We build 12 kV indoor switchgear and buy in the fuse that protects each panel's voltage transformer.
We now want our own: a high-voltage fuse link on an insulating base.

1. 20,000 sets a year. A set is a base, its link, and one loose link, 25 mm diameter x 355 mm, for the longer bases customers already have.
2. Duty: 12 kV, 50 Hz, 0.5 A continuous. It must break 50 kA, and withstand 42 kV for a minute and 75 kV impulse.
3. A lasting overload of 1.5 A must also open it. The fitted link may lose 5 W at 0.5 A.
4. From live metal to earth: at least 120 mm of air, and 190 mm of creepage over the insulation.
5. The base takes the trade's links, 25 mm diameter x 195 mm, up to 1 mm long or short. One person changes a link by hand, without tools, with a pull of 20 to 60 N.
6. A blowing link must not throw out flame, gas or hot particles.
7. The frame has two M8 holes 80 mm apart; the spacing may be 4 mm out. Both terminals and the earth point take M8 lugs with 8.4 mm holes.
8. Leads may pull on a terminal with 50 N in any direction.
9. Space for the base with its link: 340 mm long, 85 mm deep, 225 mm high. Mass: 3 kg at most.
10. Indoors, -5 to 40 °C, with dust and occasional condensation. A surface discharge must not leave a conducting track.
11. Factory cost aim: 24 euros a set.
12. Our group has press and deep-drawing lines, machining, resin casting, plastics moulding, welding, wire winding, plating, painting, and a ceramics works that grinds fired ware but cannot saw it. Castings, profiles, glass and fasteners can be bought.

**Design reasoning**

**What the brief fixes**

1. Three load cases matter. The fault (50 kA) decides the link. The voltage decides the height and surface of the supports. The 50 N lead pull and the hand that changes the link decide the contacts. At 0.5 A the contacts hardly warm, so they are sized for grip and stiffness.

**Holding 12 kV off the frame**

2. Two upright posts on an earthed steel channel carry the link. Terminals pointing sideways would break the 85 mm depth, so they run outward in line: 308 mm overall.

3. The posts are glazed porcelain. Cast epoxy would take its inserts directly, but 40,000 posts a year would occupy many moulds while they cure. Porcelain cannot carbonise into a track, and its glaze wipes clean.

4. Each post is 130 mm high. The lowest live metal in the air is the terminal bolt's head, about 128 mm from the channel. A plain post would have to be 190 mm high for the creepage; with 70 mm of base and contact that makes 260 mm, against 225 allowed. Ribs solve this. Four give about 188 mm, just short; six give about 218 mm and leave a margin for dirt.

5. The core is 43 mm in diameter, the ribs 65 mm. A 60 mm core with ribs as deep would add at least π/4 x (60² - 43²) x 130 = 179 cm³, or 0.43 kg a post, and take the base with its link from 2.39 to 3.25 kg or more. The slim post is strong enough: at its worst angle the 50 N has a lever of √(108² + 51²) = 119 mm to the foot pocket's floor, and 50 x 119 / 6,760 mm³ (43 outside, 26 inside) is 0.9 MPa, where porcelain bears about 50. It is not a busbar support.

6. Porcelain takes no threads, so a steel insert is cemented into each end. The pockets widen from 23 to 26 mm inward and the inserts are knurled and grooved, so the cement locks by shape. There are 76 mm of solid porcelain between the pockets.

**A link that comes out by hand and stays in by itself**

7. Bolted ends need tools, so spring clips hold the ferrules. The throat is 19.8 mm wide for a 25 mm ferrule; each jaw opens 2.6 mm and closes again past the widest point.

8. Each clip is two springs. The inner one, 0.6 mm phosphor bronze, carries current. The outer one, 0.5 mm stainless, keeps up the force if the bronze relaxes. Treated as a straight leg 35 mm high, opened 3.5 mm including preload, the bronze sees 1.5 x 110,000 x 0.6 x 3.5 / 35² = 283 MPa. A single 1 mm bronze clip would see about 470 MPa and have no second spring.

9. Sloping ears on the clips stop the link endways. They leave about 2 mm of play, so a link 1 mm too long still fits.

10. The terminal is a 23 x 2.5 mm brass strip lying in the clip. With 50 N on the stud, 46.5 mm from the nearer screw, the section through that screw hole sees 2,325 / 19.3 = 121 MPa, which half-hard brass, yielding above 250 MPa, carries. Two M4 screws 9 mm apart stop it turning: a sideways pull puts 50 x 55.5 / 9 = 308 N across the nearer one.

**Stopping 50 kA inside a 25 mm tube**

11. The link is a sealed porcelain tube full of quartz sand. A vented expulsion fuse is simpler but throws out gas. The sand cools the arc and raises its voltage until the current is forced to zero.

12. A straight wire would be under 0.2 m long. Coiled, 2.4 mm across at 2.2 mm pitch, the link holds 0.6 m of nichrome with 6.3 mm of room all round. The middle is 0.2 mm wire and melts first; the ends are 0.25 mm and follow, which holds down the voltage spike. All in 0.2 mm wire it would be 21 ohms and lose 5.3 W. As built it is about 15 ohms, which at 0.5 A makes about 3.7 W.

13. The bare wire is estimated to melt only from 2.4 A. A tin bead on the middle coil should melt at about 0.9 A and then eat through the wire.

14. A ceramic core would hold the coil central, but it is another fired piece in 40,000 links a year. For the cost aim I leave it out and stretch the coil between hooks in the end caps. Its 0.25 N pull keeps it near the axis until the sand beds it.

15. Each end has two copper cups. The inner cap grips the tube and holds the coil; the ferrule presses over it, carries the current and closes the end. Epoxy seals its mouth. Both link lengths use the same cups, 80,000 of each a year.

**Standing on the frame**

16. The channel is 242 x 56 x 25 mm in 2.5 mm steel. Its depth hides the foot bolts, whose heads end 12 mm above the frame. Slots 20 mm long take up the error in the frame's holes. The web stands 22.5 mm clear of the frame, and bolts tightened over that gap would bend it. So a 22.5 mm length of 30 x 20 x 2 mm steel tube is welded under each slot, and the frame bolt passes through it.

**Making it at 20,000 sets a year**

- Posts: turned from clay, glazed, fired, ends ground. Everything is round, with rounded rib roots.
- Tubes: extruded, glazed, fired; ends and seats ground. We cannot saw fired tubes, so they must be gauged for length first.
- Inserts: turned free-cutting steel, zinc plated, drilled deeper than the thread.
- Caps and ferrules: deep drawn, ironed to ±0.03 mm on the press fits, plated.
- Clips, backing springs, strips, top discs, channel: press tools. Clip bends have an inside radius over twice the thickness. The channel is powder coated, with bare steel at the earth point and under the foot washers.
- Frame spacers: sawn from bought rectangular tube, welded to the channel before the coat.
- Fibre cushions and film label: die cut.
- Coils: wound three to a link, eyes lapped and welded.
- Bought: M4, M8 and M10 fasteners, M8 weld nut, tin balls.

**Putting it together**

1. Press an inner cap on each end of the tube, thread the element through, hook and solder it.
2. Press on one ferrule, fill with sand and vibrate, press on the other; run epoxy into both mouths. X-ray every link from two sides, at right angles, for the coil's position, and scrap any beyond the limit that the breaking tests prove.
3. Cement the inserts into the posts in a jig.
4. Stack disc, backing spring, clip and strip on each post; fit the two screws.
5. Set the posts on fibre cushions, line up the clips with a gauge bar, and bolt from below.
6. Fit the terminal bolts with a second spanner on the head, so the M4 screws do not take the torque. Fit earth bolt and label.
7. Snap in the link; check grip, resistance and withstand.

**Check against the brief**

- 50 kA breaking, 42 kV, 75 kV impulse, nothing thrown out: to be tested, breaking on both link lengths.
- Opening at 1.5 A: to be tested. It rests wholly on the tin, since the bare wire holds to 2.4 A. Tin attacks nichrome slowly, so the time-current curve is uncertain. If the tin is too slow, the middle coil needs thinner wire or another metal before release.
- Loss: met, 3.7 W.
- 0.5 A continuous: met; in air of 40 °C the middle coil is estimated at 100 °C, and its tin melts at 232 °C.
- Air to earth: met, 128 mm to the channel and about 125 mm to the frame bolts' heads.
- Creepage to earth: met, about 218 mm over each post.
- Links 25 x 195 ±1 mm, no tools: met. Pull: estimated at 30 N, but up to 60 N, the very limit, with dry contacts; to be tested. If it goes over, the backing springs must be made softer.
- Loose link, 25 x 355 mm: met.
- Frame holes 4 mm out: met; each bolt can shift 6 mm either way.
- M8 lugs: met at all three points.
- 50 N on a terminal: met by calculation.
- Space: met, 308 x 71 x 200 mm, plus the earth lug's thickness in depth.
- Mass: met, 2.39 kg.
- Surroundings: porcelain cannot track; sealing against damp is to be tested.
- Cost: not costed; the whole set has still to be priced against the 24 euros. Shared cups and press-tooled metalwork serve it; the coreless element does so only if X-raying every link costs less than a core, which is still to be priced.

Weak spots (the model does not yet have the limit for the coil's position):

- Without a core, the coil may be pushed aside during filling, and an arc close to the wall could burst the tube. Neither link length may be released until every filled link is X-rayed, at added cost, against a limit for the coil's position proved by breaking tests.
- Firing shrinkage varies, so many tubes will be rejected for length. Tubes sawn by an outside ceramics works would cure that, but the brief doesn't list ceramics among bought parts. This stays open until the buyer is asked and agrees.
- The live parts are open, so the panel's door interlock must guard them. The brief names no interlock; the buyer has yet to confirm it. The fitting instructions, still to be written, must forbid the base behind any door that opens while it is live.

design.py (build123d, millimetres) builds the pieces and their assembly, and ends with product, the parts list, where each made piece names the folder of its shop programs. Its other words: bodies: what moves as one, the first standing still; joins: how the copies of a body hold; joints: a tree, each at 0 in the pose drawn; holds_by: the pair that keeps a setting, or hand, or load; followers: pushed along until they touch; order: each copy with the way it comes from, and how far; show: about six seconds of the product at work; stands: false if it is held, hung or bolted down; mounted: what a wall, door or bench holds; comes_out: pulls right out; beside: lies by the product; in_place: wound, tied or threaded where it sits; limbs: a latch, tab or flap that bends as part of its piece; yearly: how many are made in a year; spec: the ratings, loads, sizes and flows of such a product; tools: tool points with their payload; fills: oil, gas, sand, potting or vacuum in a vessel, not drawn; tolerances: datums, sizes and fits that matter, by piece.

FILE: design.py
"""Indoor 12 kV current-limiting fuse for a voltage transformer, on its base, with a longer link beside it."""
from math import atan, cos, pi, radians, sin, sqrt, tan

from build123d import *


# Channel and label
BASE_L, BASE_W, BASE_H, BASE_T, BASE_R, BASE_CORNER = 242, 56, 25, 2.5, 1.5, 1.5
SLOT_L, SLOT_W, SLOT_PITCH = 20, 9, 80  # for M8 bolts into the cubicle frame
SPACER_L, SPACER_W, SPACER_T, SPACER_R = 30, 20, 2, 3.5  # rectangular tube under each slot, from web to frame
EARTH_X, EARTH_Z = -106, 10.5  # stud M8; the earth lug goes between its two washers
M4_HOLE, M8_HOLE, M10_HOLE = 4.5, 9, 11
LABEL_L, LABEL_W, LABEL_T, LABEL_R = 60, 46, 0.1, 2.5

# Post insulator
POST_PITCH, POST_H, POST_D, POST_EDGE = 180, 130, 43, 0.5
RIBS, RIB_D, RIB_PITCH, RIB_Z = 6, 65, 13.5, 31
RIB_R, RIB_ROOT_R, RIB_SLOPE, RIB_UNDER = 2.5, 2, 20, 8
NECK_R = 5
POCKET_D, POCKET_FLOOR_D, POCKET_H, POCKET_R = 23, 26, 27, 2  # dovetailed to lock the cement in
CUSHION_D, CUSHION_T = 44, 1
INSERT_D, INSERT_L, INSERT_CHAMFER = 18, 24, 0.5
GROOVE_D, GROOVE_W, GROOVE_AT = 15, 3, 4  # keys the insert in the cement
FOOT_THREAD, FOOT_TAP, FOOT_DRILL = 10, 16, 19  # tightened to 15 N m
HEAD_THREAD, HEAD_TAP, HEAD_DRILL = 4, 9, 12
THREAD_PITCH = {4: 0.7, 8: 1.25, 10: 1.5}

# Contact
DISC_D, DISC_T = 42, 1
CLIP_W, CLIP_T, CLIP_R = 18, 0.6, 1.6
SCREW_PITCH = 9  # two screws keep the clip from turning
AXIS_H = 29.5  # from the clip's underside to the link's axis
LEG_LEAN, WRAP_BELOW, WRAP_ABOVE = 35, 42, 30  # degrees
THROAT_FLAT, LIP_R, LIP_FLARE, LIP_L, LIP_CORNER = 1, 2.5, 45, 3.5, 1
EAR_FLAT, EAR_L, EAR_BEND, EAR_RELIEF = 5.5, 5, 55, 0.8
SPRING_T, NEST_PLAY = 0.5, 0.25
SPRING_SPLAY, SPRING_TOE, SPRING_TOUCH = 1.5, 15, 5  # degrees: leg outward, toe inward, contact above the axis
CLIP_FREE, SPRING_FREE = 1.5, 1.5  # degrees that each leg is bent further in than it sits
STRIP_REACH, STRIP_HEEL, STRIP_W, STRIP_T, STRIP_R, STUD_X = 64, 10.5, 23, 2.5, 1.5, 51

# Fuse links
LINK_L, LONG_LINK_L, LINK_D, END_PLAY = 195, 355, 25, 2  # the trade's voltage-transformer links 25 x 195 and 25 x 355
FERRULE_L, FERRULE_T, CUP_R = 25, 0.5, 1
TUBE_D, LAND_D, LAND_L = 24.5, 23.6, 26
BORE_D, NOSE_DROP, NOSE_L = 15, 1.2, 2.5
CAP_PRESS, FERRULE_PRESS = 0.05, 0.06  # the cap swells on the porcelain, so the ferrule meets their sum
IRONED = 0.03  # plus or minus, on the pressed diameters of cap and ferrule before plating
CAP_L, CAP_T, DISH_D, DISH_H, DISH_RAMP = 14, 0.5, 14.2, 1.2, 0.8
WINDOW_D, HOOK_W, HOOK_L, HOOK_R = 12, 1.5, 7.5, 0.3
END_WIRE, MIDDLE_WIRE, COIL_D, COIL_PITCH = 0.25, 0.2, 2.4, 2.2  # 0.6 m and 15 ohms in the short link
MIDDLE_SPAN = {LINK_L: 32, LONG_LINK_L: 64}  # between the middles of its eyes
COIL_PULL = 0.25  # newtons, a hundred times its weight: it sags 0.3 (long link 0.9) in 6.3 of room
EYE_ARC, BEAD_D = 245, 1
LONG_LINK_AT, LONG_LINK_TURN = (1, -123), 3.5

# Standard fasteners
HEX = {8: (13, 5.3), 10: (16, 6.4)}  # across flats, head height
NUT_H = 6.8
WELD_NUT_AF, WELD_NUT_H, PILOT_D, PILOT_H, PILOT_HOLE = 14, 6.5, 10.4, 0.9, 10.5  # DIN 929 M8
PAN_D, PAN_H, PAN_R, CROSS_L, CROSS_W, CROSS_H = 8, 3.1, 1.7, 4.2, 1, 2
TERMINAL_BOLT_L = 25
EARTH_BOLT_L, FOOT_BOLT_L, SCREW_L = 20, 20, 12
WASHER = {8: (8.4, 16, 1.6), 10: (10.5, 20, 2)}  # bore, outside, thickness
SPRING_WASHER = {4: (4.1, 7.6, 0.9), 8: (8.1, 14.8, 2), 10: (10.2, 18.1, 2.2)}

# Derived sizes
POST_Z = BASE_H + CUSHION_T
SPRING_Z = POST_H + DISC_T
CLIP_Z = SPRING_Z + SPRING_T
STRIP_Z = CLIP_Z + CLIP_T
STRIP_TOP = STRIP_Z + STRIP_T
LINK_Z = POST_Z + CLIP_Z + AXIS_H
EAR_X = (LINK_L + END_PLAY - POST_PITCH) / 2 - CLIP_R  # where the ear's bend begins
CAP_D = LINK_D - 2 * FERRULE_T + FERRULE_PRESS
SEAT_D = CAP_D - 2 * CAP_T + CAP_PRESS
BEAD_X = COIL_D / 2 + BEAD_D / 4
UP = (Align.CENTER, Align.CENTER, Align.MIN)
DOWN = (Align.CENTER, Align.CENTER, Align.MAX)
ABOVE, BELOW, FRONT, BACK = [0, 0, 1], [0, 0, -1], [0, -1, 0], [0, 1, 0]


def centre_line(folds, t):
    """Half of a bent strip, from the middle of its floor. A fold is (flat, bend angle, inside radius)."""
    with BuildLine(mode=Mode.PRIVATE) as line:
        at, heading = Vector(0, t / 2), 0
        for flat, angle, r in folds:
            edge = PolarLine(at, flat, heading)
            if angle:
                edge = JernArc(edge @ 1, edge % 1, r + t / 2, angle)
            at, heading = edge @ 1, heading + angle
    return line.wire()


def bent_strip(folds, t, width):
    """A strip along x with its floor on z = 0, folded alike on both sides."""
    path = centre_line(folds, t).moved(Plane.YZ.location)
    with BuildPart() as strip:
        with BuildSketch(Plane.XZ):
            Rectangle(width, t, align=(Align.CENTER, Align.MIN))
        sweep(path=path)
        mirror(about=Plane.XZ)
    return strip.part


def clip_folds():
    """Floor and leg have the lengths that centre the jaw on the link."""
    lean = radians(LEG_LEAN)
    root, waist = (90 + LEG_LEAN, CLIP_R), (-LEG_LEAN - WRAP_BELOW, CLIP_R)
    widest = centre_line([(1, *root), (1, *waist), (EAR_FLAT, WRAP_BELOW, LINK_D / 2)], CLIP_T) @ 1
    rise = AXIS_H - widest.Y
    floor = 1 + (LINK_D + CLIP_T) / 2 - widest.X + rise * tan(lean)
    return [(floor, *root), (1 + rise / cos(lean), *waist), (EAR_FLAT, WRAP_BELOW + WRAP_ABOVE, LINK_D / 2),
            (THROAT_FLAT, -WRAP_ABOVE - LIP_FLARE, LIP_R), (LIP_L, 0, 0)]


def spring_folds():
    """The floor nests round the clip's, and the toe's edge bears on the back of the jaw."""
    r, toe, knee = CLIP_R + CLIP_T, radians(SPRING_TOE), SPRING_SPLAY + SPRING_TOE
    root = (clip_folds()[0][0] + NEST_PLAY, 90 - SPRING_SPLAY, r)
    normal, along = Vector(cos(toe), sin(toe)), Vector(-sin(toe), cos(toe))
    touch = Vector(0, SPRING_T + AXIS_H) + Vector(LINK_D / 2 + CLIP_T, 0).rotate(Axis.Z, SPRING_TOUCH) + normal * SPRING_T / 2
    leg = 1 + (touch - centre_line([root, (1, knee, r)], SPRING_T) @ 1).dot(normal) / sin(radians(knee))
    reach = (touch - centre_line([root, (leg, knee, r)], SPRING_T) @ 1).dot(along)
    return [root, (leg, knee, r), (reach, 0, 0)]


BASE_FOLDS = [(BASE_W / 2 - BASE_T - BASE_R, 90, BASE_R), (BASE_H - BASE_T - BASE_R, 0, 0)]
CLIP_FOLDS, SPRING_FOLDS = clip_folds(), spring_folds()
EAR_FOLDS = [(EAR_RELIEF, EAR_BEND, CLIP_R), (EAR_L, 0, 0)]


def make_channel():
    blank = Pos(0, 0, BASE_H) * Rot(180, 0, 0) * bent_strip(BASE_FOLDS, BASE_T, BASE_L)
    with BuildPart() as channel:
        add(blank)
        fillet(channel.edges().filter_by(Axis.Y).group_by(Axis.Z)[0], BASE_CORNER)
        with BuildSketch(Plane.XY.offset(BASE_H)):
            with GridLocations(SLOT_PITCH, 0, 2, 1):
                SlotOverall(SLOT_L, SLOT_W)
            with GridLocations(POST_PITCH, 0, 2, 1):
                Circle(M10_HOLE / 2)
        extrude(amount=-BASE_T, mode=Mode.SUBTRACT)
        with BuildSketch(Plane.XZ), Locations((EARTH_X, EARTH_Z)):
            Circle(PILOT_HOLE / 2)
        extrude(amount=BASE_W, mode=Mode.SUBTRACT)
    return channel.part


def make_frame_spacer():
    """A sawn length of tube that carries the frame bolt's pull; the whole slot opens into it."""
    with BuildPart() as spacer:
        with BuildSketch():
            RectangleRounded(SPACER_L, SPACER_W, SPACER_R)
            RectangleRounded(SPACER_L - 2 * SPACER_T, SPACER_W - 2 * SPACER_T, SPACER_R - SPACER_T, mode=Mode.SUBTRACT)
        extrude(amount=BASE_H - BASE_T)
    return spacer.part


def make_label():
    with BuildPart() as label:
        with BuildSketch():
            RectangleRounded(LABEL_L, LABEL_W, LABEL_R)
        extrude(amount=LABEL_T)
    return label.part


def ring(bore, outside, t):
    with BuildPart() as flat:
        Cylinder(outside / 2, t, align=UP)
        Hole(bore / 2)
    return flat.part


def make_cushion():
    return ring(M10_HOLE, CUSHION_D, CUSHION_T)


def pocket_section():
    """Half the section of an insert's pocket, with its mouth at the origin."""
    with BuildSketch() as pocket:
        Polygon((0, 0), (0, -POCKET_H), (POCKET_FLOOR_D / 2, -POCKET_H), (POCKET_D / 2, 0), align=None)
        fillet(pocket.vertices().sort_by(Axis.X)[-1], POCKET_R)
    return pocket.sketch


def make_insulator(stock=0):
    """Stock is what the grinder takes off each end."""
    core, tip = POST_D / 2, RIB_D / 2 - RIB_R
    above, below = radians(RIB_SLOPE), radians(RIB_UNDER)
    upper, lower = Vector(tip + RIB_R * sin(above), RIB_R * cos(above)), Vector(tip + RIB_R * sin(below), -RIB_R * cos(below))
    pocket = pocket_section()
    pockets = [mirror(pocket, Plane.XZ), Pos(0, POST_H) * pocket]
    with BuildSketch() as rib:
        with BuildLine():
            ThreePointArc(lower, (RIB_D / 2, 0), upper)
            Polyline(upper, (core, upper.Y + (upper.X - core) * tan(above)), (core, lower.Y - (lower.X - core) * tan(below)), lower)
        make_face()
    with BuildPart() as insulator:
        with BuildSketch(Plane.XZ) as half:
            def corners(r):
                return half.vertices().filter_by_position(Axis.X, r - 0.01, r + 0.01).sort_by(Axis.Y)
            with Locations((core / 2, POST_H / 2)):
                Rectangle(core, POST_H + 2 * stock)
            with Locations(*[(0, RIB_Z + i * RIB_PITCH) for i in range(RIBS)]):
                add(rib.sketch)
            add(pockets, mode=Mode.SUBTRACT)
            with Locations((0, 0), (0, POST_H)):
                Rectangle(POCKET_D, POCKET_H, mode=Mode.SUBTRACT)  # the mouths run through the stock
            fillet(corners(core)[2:-2], RIB_ROOT_R)
            fillet([corners(core)[1], corners(core)[-2]], NECK_R)
            chamfer([corners(core)[0], corners(core)[-1]], POST_EDGE + stock)
        revolve(axis=Axis.Z)
    return insulator.part


def insert_body():
    """A knurled, grooved plug; z = 0 is the end face of the porcelain."""
    with BuildPart() as plug:
        Cylinder(INSERT_D / 2, INSERT_L, align=DOWN)
        chamfer(plug.edges().filter_by(GeomType.CIRCLE), INSERT_CHAMFER)
        with BuildSketch(Plane.XY.offset(GROOVE_AT - INSERT_L)):
            Circle(INSERT_D)
            Circle(GROOVE_D / 2, mode=Mode.SUBTRACT)
        extrude(amount=GROOVE_W, mode=Mode.SUBTRACT)
    return plug.part


def make_foot_insert():
    plug = insert_body()
    with BuildPart() as insert:
        add(plug)
        Hole(FOOT_THREAD / 2, FOOT_TAP)
        Hole((FOOT_THREAD - THREAD_PITCH[FOOT_THREAD]) / 2, FOOT_DRILL)
    return insert.part


def make_head_insert():
    plug = insert_body()
    with BuildPart() as insert:
        add(plug)
        with GridLocations(SCREW_PITCH, 0, 2, 1):
            Hole(HEAD_THREAD / 2, HEAD_TAP)
            Hole((HEAD_THREAD - THREAD_PITCH[HEAD_THREAD]) / 2, HEAD_DRILL)
    return insert.part


def make_cement():
    plug, pocket = insert_body(), pocket_section()
    with BuildPart() as cement:
        with BuildSketch(Plane.XZ):
            add(pocket)
        revolve(axis=Axis.Z)
        split(bisect_by=Plane.XY.offset(-INSERT_CHAMFER), keep=Keep.BOTTOM)
        add(plug, mode=Mode.SUBTRACT)
    return cement.part


def with_screw_holes(blank):
    with BuildPart() as pierced:
        add(blank)
        with GridLocations(SCREW_PITCH, 0, 2, 1):
            Hole(M4_HOLE / 2)
    return pierced.part


def make_top_disc():
    return with_screw_holes(Cylinder(DISC_D / 2, DISC_T, align=UP))


def make_backing_spring():
    return with_screw_holes(bent_strip(SPRING_FOLDS, SPRING_T, CLIP_W))


def make_clip():
    """Jaws for the 25 mm ferrule of a voltage-transformer link; the ears at +x lead it in and stop it lengthwise."""
    jaws, wrap = bent_strip(CLIP_FOLDS, CLIP_T, CLIP_W), radians(WRAP_BELOW)
    inward, down = Vector(0, -cos(wrap), sin(wrap)), Vector(0, -sin(wrap), -cos(wrap))
    root = Plane(Vector(EAR_X - EAR_RELIEF, 0, AXIS_H) - inward * (LINK_D / 2 + CLIP_T) + down * EAR_FLAT / 2, x_dir=down, z_dir=inward)
    ear = split(bent_strip(EAR_FOLDS, CLIP_T, EAR_FLAT - 2 * EAR_RELIEF), Plane.XZ, Keep.BOTTOM)
    with BuildPart() as clip:
        add(jaws)
        fillet(clip.edges().filter_by(lambda edge: abs(edge.length - CLIP_T) < 0.01).group_by(Axis.Z)[-1], LIP_CORNER)
        with Locations(root):
            Box(EAR_FLAT, CLIP_W, 3 * CLIP_T, align=(Align.CENTER, Align.MIN, Align.CENTER), mode=Mode.SUBTRACT)
            add(ear)
        split(bisect_by=Plane.XZ, keep=Keep.BOTTOM)
        mirror(about=Plane.XZ)
    return with_screw_holes(clip.part)


def make_terminal_strip():
    with BuildPart() as strip:
        with BuildSketch():
            with Locations((STRIP_REACH, 0)):
                RectangleRounded(STRIP_REACH + STRIP_HEEL, STRIP_W, STRIP_R, align=(Align.MAX, Align.CENTER))
            with Locations((STUD_X, 0)):
                Circle(M8_HOLE / 2, mode=Mode.SUBTRACT)  # stud M8, for a cable lug with a hole of 8.4
        extrude(amount=STRIP_T)
    return with_screw_holes(strip.part)


def tube_length(link):
    return link - 2 * (FERRULE_T + CAP_T)


def make_tube(link=LINK_L, stock=0):
    """Stock is what the grinder takes off ends, seats and lands."""
    length = tube_length(link)
    with BuildPart() as tube:
        Cylinder(SEAT_D / 2 + stock, length + 2 * stock)  # for the inner cap
        for side in (0, -1):
            end = tube.faces().sort_by(Axis.Z)[side]
            chamfer(end.edges(), NOSE_DROP + stock / 2, NOSE_L + stock, reference=end)  # leads the cap on and clears its corner
        Cylinder(LAND_D / 2 + stock, length - 2 * CAP_L)  # for the epoxy in the ferrule's mouth
        Cylinder(TUBE_D / 2, length - 2 * LAND_L)
        Hole(BORE_D / 2)
    return tube.part


def make_long_tube():
    return make_tube(LONG_LINK_L)


def cup_form(d, length, inset, t, dish=0):
    """The solid inside a drawn cup's skin, or inset from it; the floor's outside is z = 0."""
    with BuildPart() as form:
        with Locations((0, 0, -inset)):
            Cylinder(d / 2 - inset, length - inset, align=DOWN)
        fillet(form.edges().sort_by(Axis.Z)[-1], CUP_R + t - inset)
        if dish:
            rim = DISH_D / 2 + inset * tan(atan(dish / DISH_RAMP) / 2)
            with Locations((0, 0, -inset)):
                Cone(rim - DISH_RAMP, rim, dish, align=DOWN, mode=Mode.SUBTRACT)
    return form.part


def make_ferrule():
    outside, inside = (cup_form(LINK_D, FERRULE_L, inset, FERRULE_T) for inset in (0, FERRULE_T))
    with BuildPart() as ferrule:
        add(outside)
        add(inside, mode=Mode.SUBTRACT)
    return ferrule.part


def make_inner_cap():
    """The window passes coil and sand; the hook holds the coil on the axis, and the dish keeps its solder clear of the ferrule."""
    outside, inside = (cup_form(CAP_D, CAP_L, inset, CAP_T, DISH_H) for inset in (0, CAP_T))
    with BuildPart() as cap:
        add(outside)
        add(inside, mode=Mode.SUBTRACT)
        with BuildSketch():
            Circle(WINDOW_D / 2)
            with Locations((WINDOW_D / 2, 0)):
                RectangleRounded(2 * HOOK_L, HOOK_W, HOOK_R, mode=Mode.SUBTRACT)
        extrude(amount=-CAP_L, mode=Mode.SUBTRACT)
    return cap.part


def coil(wire, span):
    """One length of the element as stretched, with an eye at each end."""
    mean = COIL_D - wire
    turns = Pos(0, 0, mean) * ring(mean - wire, COIL_D, span - mean)
    with BuildPart() as length:
        with BuildLine(Plane.XZ) as eye:
            Line((mean / 2, mean), (mean / 2, mean / 2))
            CenterArc((0, mean / 2), mean / 2, 0, -EYE_ARC)
        with BuildSketch(Plane.XY.offset(mean)), Locations((mean / 2, 0)):
            Circle(wire / 2)
        sweep(path=eye.wire())
        mirror(about=Plane.XY.offset((span + mean) / 2))
        add(turns)
    return length.part


def end_span(link):
    """From the middle coil's eye to the eye that hangs on the cap's hook."""
    hook = link / 2 - FERRULE_T - DISH_H
    return hook - sqrt((COIL_D / 2 - END_WIRE) ** 2 - (HOOK_W / 2) ** 2) - MIDDLE_SPAN[link] / 2


def make_middle_coil(link=LINK_L):
    """The thin length of the element, which melts first."""
    return coil(MIDDLE_WIRE, MIDDLE_SPAN[link])


def make_end_coil(link=LINK_L):
    return coil(END_WIRE, end_span(link))


def make_long_middle_coil():
    return make_middle_coil(LONG_LINK_L)


def make_long_end_coil():
    return make_end_coil(LONG_LINK_L)


def make_tin_bead():
    """The low-melting spot that parts the element on overload."""
    with BuildPart() as bead:
        Sphere(BEAD_D / 2)
        with Locations((-BEAD_X, 0, 0)):
            Cylinder(COIL_D / 2, 2 * BEAD_D, mode=Mode.SUBTRACT)
    return bead.part


def hexagon(flats, height):
    corner = flats / 2 / cos(pi / 6)
    with BuildPart() as prism:
        Cylinder(corner + 0.05, height, align=UP)
        chamfer(prism.edges().filter_by(GeomType.CIRCLE), 0.06 * flats)
        with BuildSketch():
            RegularPolygon(corner, 6)
        extrude(amount=height, mode=Mode.INTERSECT)
    return prism.part


def make_bolt(d, length):
    head = hexagon(*HEX[d])
    with BuildPart() as bolt:
        Cylinder(d / 2, length, align=DOWN)
        chamfer(bolt.edges().sort_by(Axis.Z)[0], 0.6)
        add(head)
    return bolt.part


def make_nut(d):
    body = hexagon(HEX[d][0], NUT_H)
    with BuildPart() as nut:
        add(body)
        Hole(d / 2)
    return nut.part


def make_weld_nut(d):
    body = hexagon(WELD_NUT_AF, WELD_NUT_H - PILOT_H)
    with BuildPart() as nut:
        add(body)
        Cylinder(PILOT_D / 2, PILOT_H, align=DOWN)
        Hole(d / 2)
    return nut.part


def make_contact_screw():
    with BuildPart() as screw:
        Cylinder(PAN_D / 2, PAN_H, align=UP)
        fillet(screw.edges().sort_by(Axis.Z)[-1], PAN_R)
        Cylinder(HEAD_THREAD / 2, SCREW_L, align=DOWN)
        with BuildSketch(Plane.XY.offset(PAN_H)):
            Rectangle(CROSS_L, CROSS_W)
            Rectangle(CROSS_W, CROSS_L)
        extrude(amount=-CROSS_H, mode=Mode.SUBTRACT)
    return screw.part


def make_spring_washer(d):
    closed = ring(*SPRING_WASHER[d])
    with BuildPart() as washer:
        add(closed)
        Box(2 * d, d / 10, 2 * d, align=(Align.MIN, Align.CENTER, Align.CENTER), mode=Mode.SUBTRACT)
    return washer.part


if __name__ == "__main__":
    flip = Rot(180, 0, 0)
    posts = [Pos(-POST_PITCH / 2, 0, POST_Z) * Rot(0, 0, 180), Pos(POST_PITCH / 2, 0, POST_Z)]
    feet = [post * Pos(0, 0, -CUSHION_T - BASE_T) * flip for post in posts]
    studs = [post * Pos(STUD_X, 0, STRIP_TOP) for post in posts]
    screws = [post * Pos(x, 0, STRIP_TOP) for post in posts for x in (-SCREW_PITCH / 2, SCREW_PITCH / 2)]
    earth = Pos(EARTH_X, -BASE_W / 2, EARTH_Z) * Rot(90, 0, 0)
    fitted = Pos(0, 0, LINK_Z) * Rot(0, 90, 0)
    beside = Pos(*LONG_LINK_AT, LINK_D / 2) * Rot(0, 0, LONG_LINK_TURN) * Rot(0, 90, 0)
    links = [(fitted, LINK_L), (beside, LONG_LINK_L)]
    ends = [link * side * Pos(0, 0, length / 2) for link, length in links for side in (Pos(), flip)]
    across = Rot(0, 0, 90)  # the eyes stand across the hooks
    lapped = Pos((END_WIRE + MIDDLE_WIRE) / 2, 0, 0) * across
    middles = [link * lapped * Pos(0, 0, (MIDDLE_WIRE - COIL_D - MIDDLE_SPAN[length]) / 2) for link, length in links]
    outers = [link * side * across * Pos(0, 0, (MIDDLE_SPAN[length] + END_WIRE - COIL_D) / 2) for link, length in links for side in (Pos(), flip)]
    flat8, flat10 = WASHER[8][2], WASHER[10][2]
    split4, split8, split10 = (SPRING_WASHER[d][2] for d in (4, 8, 10))

    spacer, cushion, insulator, cement, foot_insert, head_insert = make_frame_spacer(), make_cushion(), make_insulator(), make_cement(), make_foot_insert(), make_head_insert()
    disc, spring, clip, strip = make_top_disc(), make_backing_spring(), make_clip(), make_terminal_strip()
    cap, ferrule, end_coil, long_end_coil, bead = make_inner_cap(), make_ferrule(), make_end_coil(), make_long_end_coil(), make_tin_bead()
    washer, lock_washer, nut, screw = ring(*WASHER[8]), make_spring_washer(8), make_nut(8), make_contact_screw()

    assembly = Compound(children=[
        Pos() * make_channel(),  # Channel-1
        Pos(0, 0, BASE_H) * make_label(),  # Label-1
        *[Pos(x, 0, 0) * spacer for x in (-SLOT_PITCH / 2, SLOT_PITCH / 2)],  # Frame spacer
        *[post * flip * cushion for post in posts],  # Cushion
        *[post * insulator for post in posts],  # Insulator
        *[post * flip * foot_insert for post in posts],  # Foot insert
        *[post * Pos(0, 0, POST_H) * head_insert for post in posts],  # Head insert
        *[post * end * cement for post in posts for end in (flip, Pos(0, 0, POST_H))],  # Cement
        *[foot * ring(*WASHER[10]) for foot in feet],  # Foot washer
        *[foot * Pos(0, 0, flat10) * make_spring_washer(10) for foot in feet],  # Foot lock washer
        *[foot * Pos(0, 0, flat10 + split10) * make_bolt(FOOT_THREAD, FOOT_BOLT_L) for foot in feet],  # Foot bolt
        *[post * Pos(0, 0, POST_H) * disc for post in posts],  # Top disc
        *[post * Pos(0, 0, SPRING_Z) * spring for post in posts],  # Backing spring
        *[post * Pos(0, 0, CLIP_Z) * clip for post in posts],  # Clip
        *[post * Pos(0, 0, STRIP_Z) * strip for post in posts],  # Terminal strip
        *[place * make_spring_washer(4) for place in screws],  # Contact lock washer
        *[place * Pos(0, 0, split4) * screw for place in screws],  # Contact screw
        *[stud * Pos(0, 0, -STRIP_T) * flip * make_bolt(8, TERMINAL_BOLT_L) for stud in studs],  # Terminal bolt
        *[stud * washer for stud in studs],  # Terminal washer
        *[stud * Pos(0, 0, flat8) * lock_washer for stud in studs],  # Terminal lock washer
        *[stud * Pos(0, 0, flat8 + split8) * nut for stud in studs],  # Terminal nut
        *[earth * Pos(0, 0, z) * washer for z in (0, flat8)],  # Earth washer
        earth * Pos(0, 0, 2 * flat8) * lock_washer,  # Earth lock washer-1
        earth * Pos(0, 0, 2 * flat8 + split8) * make_bolt(8, EARTH_BOLT_L),  # Earth bolt-1
        earth * Pos(0, 0, -BASE_T) * flip * make_weld_nut(8),  # Earth nut-1
        fitted * make_tube(),  # Tube-1
        beside * make_long_tube(),  # Long tube-1
        *[end * Pos(0, 0, -FERRULE_T) * cap for end in ends],  # Inner cap
        *[end * ferrule for end in ends],  # Ferrule
        middles[0] * make_middle_coil(),  # Middle coil-1
        *[place * end_coil for place in outers[:2]],  # End coil
        middles[1] * make_long_middle_coil(),  # Long middle coil-1
        *[place * long_end_coil for place in outers[2:]],  # Long end coil
        *[link * lapped * Pos(BEAD_X, 0, 0) * bead for link in (fitted, beside)],  # Tin bead
    ])


def made(name, material, finish, **more):
    return {name: {"folder": name.lower().replace(" ", "_"), "material": material, "finish": finish, **more}}


def bought(name, what):
    return {name: {"bought": what, "finish": "#c4b47c zinc steel"}}


def copies(name, *numbers):
    return [f"{name}-{n}" for n in numbers]


def put(names, way, travel=30):
    return {"put": names, "from": way, "travel": travel}


def fuse_link(tube, middle, coils, bead, ends, length, turn):
    """Copies, joins and steps of one link. Its three coils are lapped eye on eye and resistance-welded."""
    caps, ferrules = copies("Inner cap", *ends), copies("Ferrule", *ends)
    ways = [[side * cos(radians(turn)), side * sin(radians(turn)), 0] for side in (1, -1)]
    joins = [[bead, middle, "solder"]]  # the wire is first tinned with acid flux and washed, here and at the outer eyes
    for outer, cap, ferrule in zip(coils, caps, ferrules):
        joins += [[outer, middle, "weld"], [outer, cap, "solder"], [tube, cap, "press"], [cap, ferrule, "press"],
                  [ferrule, tube, "glue"]]  # epoxy, run into the mouth by needle after pressing
    element = [{"put": [middle]}, put(coils, ABOVE, 5), put([bead], BACK, 5)]
    off_the_hooks = [[0, 0, HOOK_L / 2], [length * k for k in ways[0]]]
    steps = [{"put": [tube]}, *(put([cap], way) for cap, way in zip(caps, ways)),
             {"group": f"element of {tube}", "steps": element}, {"put": [f"@element of {tube}"], "path": off_the_hooks},
             *(put([ferrule], way) for ferrule, way in zip(ferrules, ways))]  # filled upright with sand before the second ferrule
    return [tube, middle, bead, *coils, *caps, *ferrules], joins, steps


def leg(piece, n, side):
    """One springing leg of a clip or backing spring."""
    folds, t, z = {"Clip": (CLIP_FOLDS, CLIP_T, CLIP_Z), "Backing spring": (SPRING_FOLDS, SPRING_T, SPRING_Z)}[piece]
    root, post, way = centre_line([folds[0], (0.2, 0, 0)], t) @ 1, (-1, 1)[n - 1], SIDES[side]
    y0, y1 = sorted((post * way, post * way * LINK_D))
    return {"name": f"{piece} {n} {side}", "of": f"{piece}-{n}", "box": [[-CLIP_W, y0, root.Y], [CLIP_W, y1, 2 * AXIS_H]],
            "at": [post * POST_PITCH / 2, way * root.X, POST_Z + z + root.Y], "axis": [-way, 0, 0], "range": [0, 6]}


def ironed(*diameters):
    return {"features": [{"at": [d / 2, 0, -CAP_L / 2], "size": [-IRONED, IRONED]} for d in diameters]}


def sand(tube, link):
    return {"in": tube, "of": "quartz sand", "litres": round(pi / 4 * BORE_D ** 2 * tube_length(link) / 1e6, 3)}


LINK, LINK_JOINS, LINK_STEPS = fuse_link("Tube-1", "Middle coil-1", copies("End coil", 1, 2), "Tin bead-1", (1, 2), LINK_L, 0)
LONG_LINK, LONG_JOINS, LONG_STEPS = fuse_link("Long tube-1", "Long middle coil-1", copies("Long end coil", 1, 2), "Tin bead-2", (3, 4), LONG_LINK_L, LONG_LINK_TURN)
CEMENTED = [("Foot insert-1", 1), ("Head insert-1", 1), ("Foot insert-2", 2), ("Head insert-2", 2)]
SIDES, LIFT = {"front": -1, "back": 1}, 40

product = {
    "name": "Indoor 12 kV voltage-transformer fuse with porcelain base",
    "yearly": 20000,
    "pieces": {
        **made("Channel", "steel DC01", "#cdbfba paint"),
        **made("Label", "polyester film", "#dcdce6 plastic"),
        **made("Frame spacer", "mild steel S235", "#cdbfba paint"),
        **made("Cushion", "vulcanised fibre", "#c0453f plastic"),
        **made("Insulator", "porcelain", "#cdced4 glaze"),
        **made("Foot insert", "free-cutting steel 11SMnPb30", "yellow zinc steel"),
        **made("Head insert", "free-cutting steel 11SMnPb30", "yellow zinc steel"),
        **made("Cement", "cement", "grey cement"),
        **made("Top disc", "steel DC01", "nickel"),
        **made("Backing spring", "stainless spring steel 301", "stainless steel", flexible=True),
        **made("Clip", "phosphor bronze", "#e0cfae silver", flexible=True),
        **made("Terminal strip", "brass C260", "#d2c3a8 silver"),  # half hard
        **made("Tube", "porcelain", "#e4e5e8 glaze"),
        **made("Long tube", "porcelain", "#e4e5e8 glaze"),
        **made("Inner cap", "copper", "tin"),
        **made("Ferrule", "copper", "nickel"),
        **made("Middle coil", "nichrome", "#b9b4ac metal"),
        **made("End coil", "nichrome", "#b9b4ac metal"),
        **made("Long middle coil", "nichrome", "#b9b4ac metal"),
        **made("Long end coil", "nichrome", "#b9b4ac metal"),
        "Tin bead": {"bought": "tin solder ball 1 mm", "material": "tin", "finish": "tin"},  # melted round one turn of the wire
        **bought("Foot washer", "ISO7089 M10"),
        **bought("Foot lock washer", "DIN127 split lock washer M10"),
        **bought("Foot bolt", "ISO4017 M10x20"),
        **bought("Contact lock washer", "DIN127 split lock washer M4"),
        **bought("Contact screw", "ISO7045 M4x12"),
        **bought("Terminal bolt", "ISO4017 M8x25"),
        **bought("Terminal washer", "ISO7089 M8"),
        **bought("Terminal lock washer", "DIN127 split lock washer M8"),
        **bought("Terminal nut", "ISO4032 M8"),
        **bought("Earth washer", "ISO7089 M8"),
        **bought("Earth lock washer", "DIN127 split lock washer M8"),
        **bought("Earth bolt", "ISO4017 M8x20"),
        "Earth nut": {"bought": "DIN929 weld nut M8", "material": "mild steel S235", "finish": "#cdbfba paint",
                      "threads": [{"male": False, "d": 8, "pitch": THREAD_PITCH[8], "from": [0, 0, -PILOT_H], "to": [0, 0, WELD_NUT_H - PILOT_H]}]},
    },
    "tolerances": {"Inner cap": ironed(CAP_D - 2 * CAP_T, CAP_D), "Ferrule": ironed(LINK_D - 2 * FERRULE_T)},
    "bodies": {"base": [], "link": LINK},
    "joins": [["Label-1", "Channel-1", "glue"], *LINK_JOINS, *LONG_JOINS,
              ["Earth nut-1", "Channel-1", "weld"],  # projection-welded before the coat
              *([name, "Channel-1", "weld"] for name in copies("Frame spacer", 1, 2)),  # also before the coat
              # The cement keys into knurl, groove and dovetail rather than sticking
              *([f"Cement-{n}", other, "glue"] for n, (insert, post) in enumerate(CEMENTED, 1) for other in (insert, f"Insulator-{post}"))],
    # Four jaws grip the link; a hand pulls it out with about 30 N
    "joints": [{"name": "pull", "type": "slide", "on": "base", "moves": "link", "at": [0, 0, LINK_Z], "axis": ABOVE,
                "range": [0, LIFT], "comes_out": True, "holds_by": ["Clip 2 front", "Ferrule-1"]}],
    "limbs": [leg(piece, n, side) for piece in ("Clip", "Backing spring") for n in (1, 2) for side in SIDES],
    "followers": [{"joint": f"{piece} {n} {side}", "between": [f"{piece} {n} {side}", pusher], "toward": -1}
                  for n in (1, 2) for side in SIDES for piece, pusher in (("Clip", f"Ferrule-{3 - n}"), ("Backing spring", f"Clip {n} {side}"))],
    "order": [
        *({"group": f"post {n}", "steps": [
            {"put": [f"Insulator-{n}"]},
            put([f"Foot insert-{n}"], BELOW), {"put": [f"Cement-{2 * n - 1}"], "in_place": "poured"},  # with the post upside down
            put([f"Head insert-{n}"], ABOVE), {"put": [f"Cement-{2 * n}"], "in_place": "poured"},
            *(put([f"{name}-{n}"], ABOVE) for name in ("Top disc", "Backing spring")),
            *(put([f"{name}-{n}"], [side, 0, 0]) for name in ("Clip", "Terminal strip")),
            *(put(copies(name, 2 * n - 1, 2 * n), ABOVE, 60) for name in ("Contact lock washer", "Contact screw"))]}
          for n, side in ((1, -1), (2, 1))),
        {"put": ["Channel-1"]}, put(["Earth nut-1"], BACK, 15), put(copies("Frame spacer", 1, 2), BELOW),
        put(copies("Cushion", 1, 2), ABOVE), put(["@post 1"], ABOVE), put(["@post 2"], ABOVE),
        # A gauge bar in both clips lines the posts up. The foot washers lie on bare steel and earth the foot inserts
        *(put(copies(name, 1, 2), BELOW) for name in ("Foot washer", "Foot lock washer", "Foot bolt")),
        put(copies("Terminal bolt", 1, 2), BELOW),
        *(put(copies(name, 1, 2), ABOVE) for name in ("Terminal washer", "Terminal lock washer", "Terminal nut")),  # with a second spanner on the head
        *(put([name], FRONT) for name in ("Earth washer-1", "Earth washer-2", "Earth lock washer-1", "Earth bolt-1")),
        put(["Label-1"], ABOVE),
        {"group": "link", "steps": LINK_STEPS}, put(["@link"], ABOVE, LIFT),
        {"group": "long link", "steps": LONG_STEPS}, put(["@long link"], ABOVE),
    ],
    "show": [{"move": {"pull": 12}, "seconds": 1.8}, {"move": {"pull": LIFT}, "seconds": 1.2},
             {"move": {"pull": 12}, "seconds": 1.5}, {"move": {"pull": 0}, "seconds": 1.5}],
    "fills": [sand("Tube-1", LINK_L), sand("Long tube-1", LONG_LINK_L)],
    "stands": False,
    "mounted": ["Channel-1"],
    "beside": LONG_LINK,
    "spec": {"mates": [["Terminal bolt-1", "stud M8"], ["Terminal bolt-2", "stud M8"], ["Earth bolt-1", "stud M8"],
                       ["Channel-1", "slots for M8 at 80"], ["Clip-1", "clips for link 25x195"], ["Clip-2", "clips for link 25x195"]],
             "swap": {"pull": ABOVE, "grip": "Tube-1", "release": "pull", "live": False, "tools": False},
             # Ratings and mass are those of the base with the short link; breaking and impulse need a type test. The cubicle guards the live metal
             "volts": 12000, "amps": 0.5, "hz": 50, "ka": 50, "bil_kv": 75, "watts": 3.7, "watts_lost": 3.7, "cooling": "AN", "ip": 0, "grams": 2390,
             "hot": {"Middle coil-1": 100, "End coil-1": 80, "End coil-2": 80,  # at 0.5 A in air of 40 C
                     **{name: 40 for name in LONG_LINK if "coil" in name}}},  # the long link carries no current
}
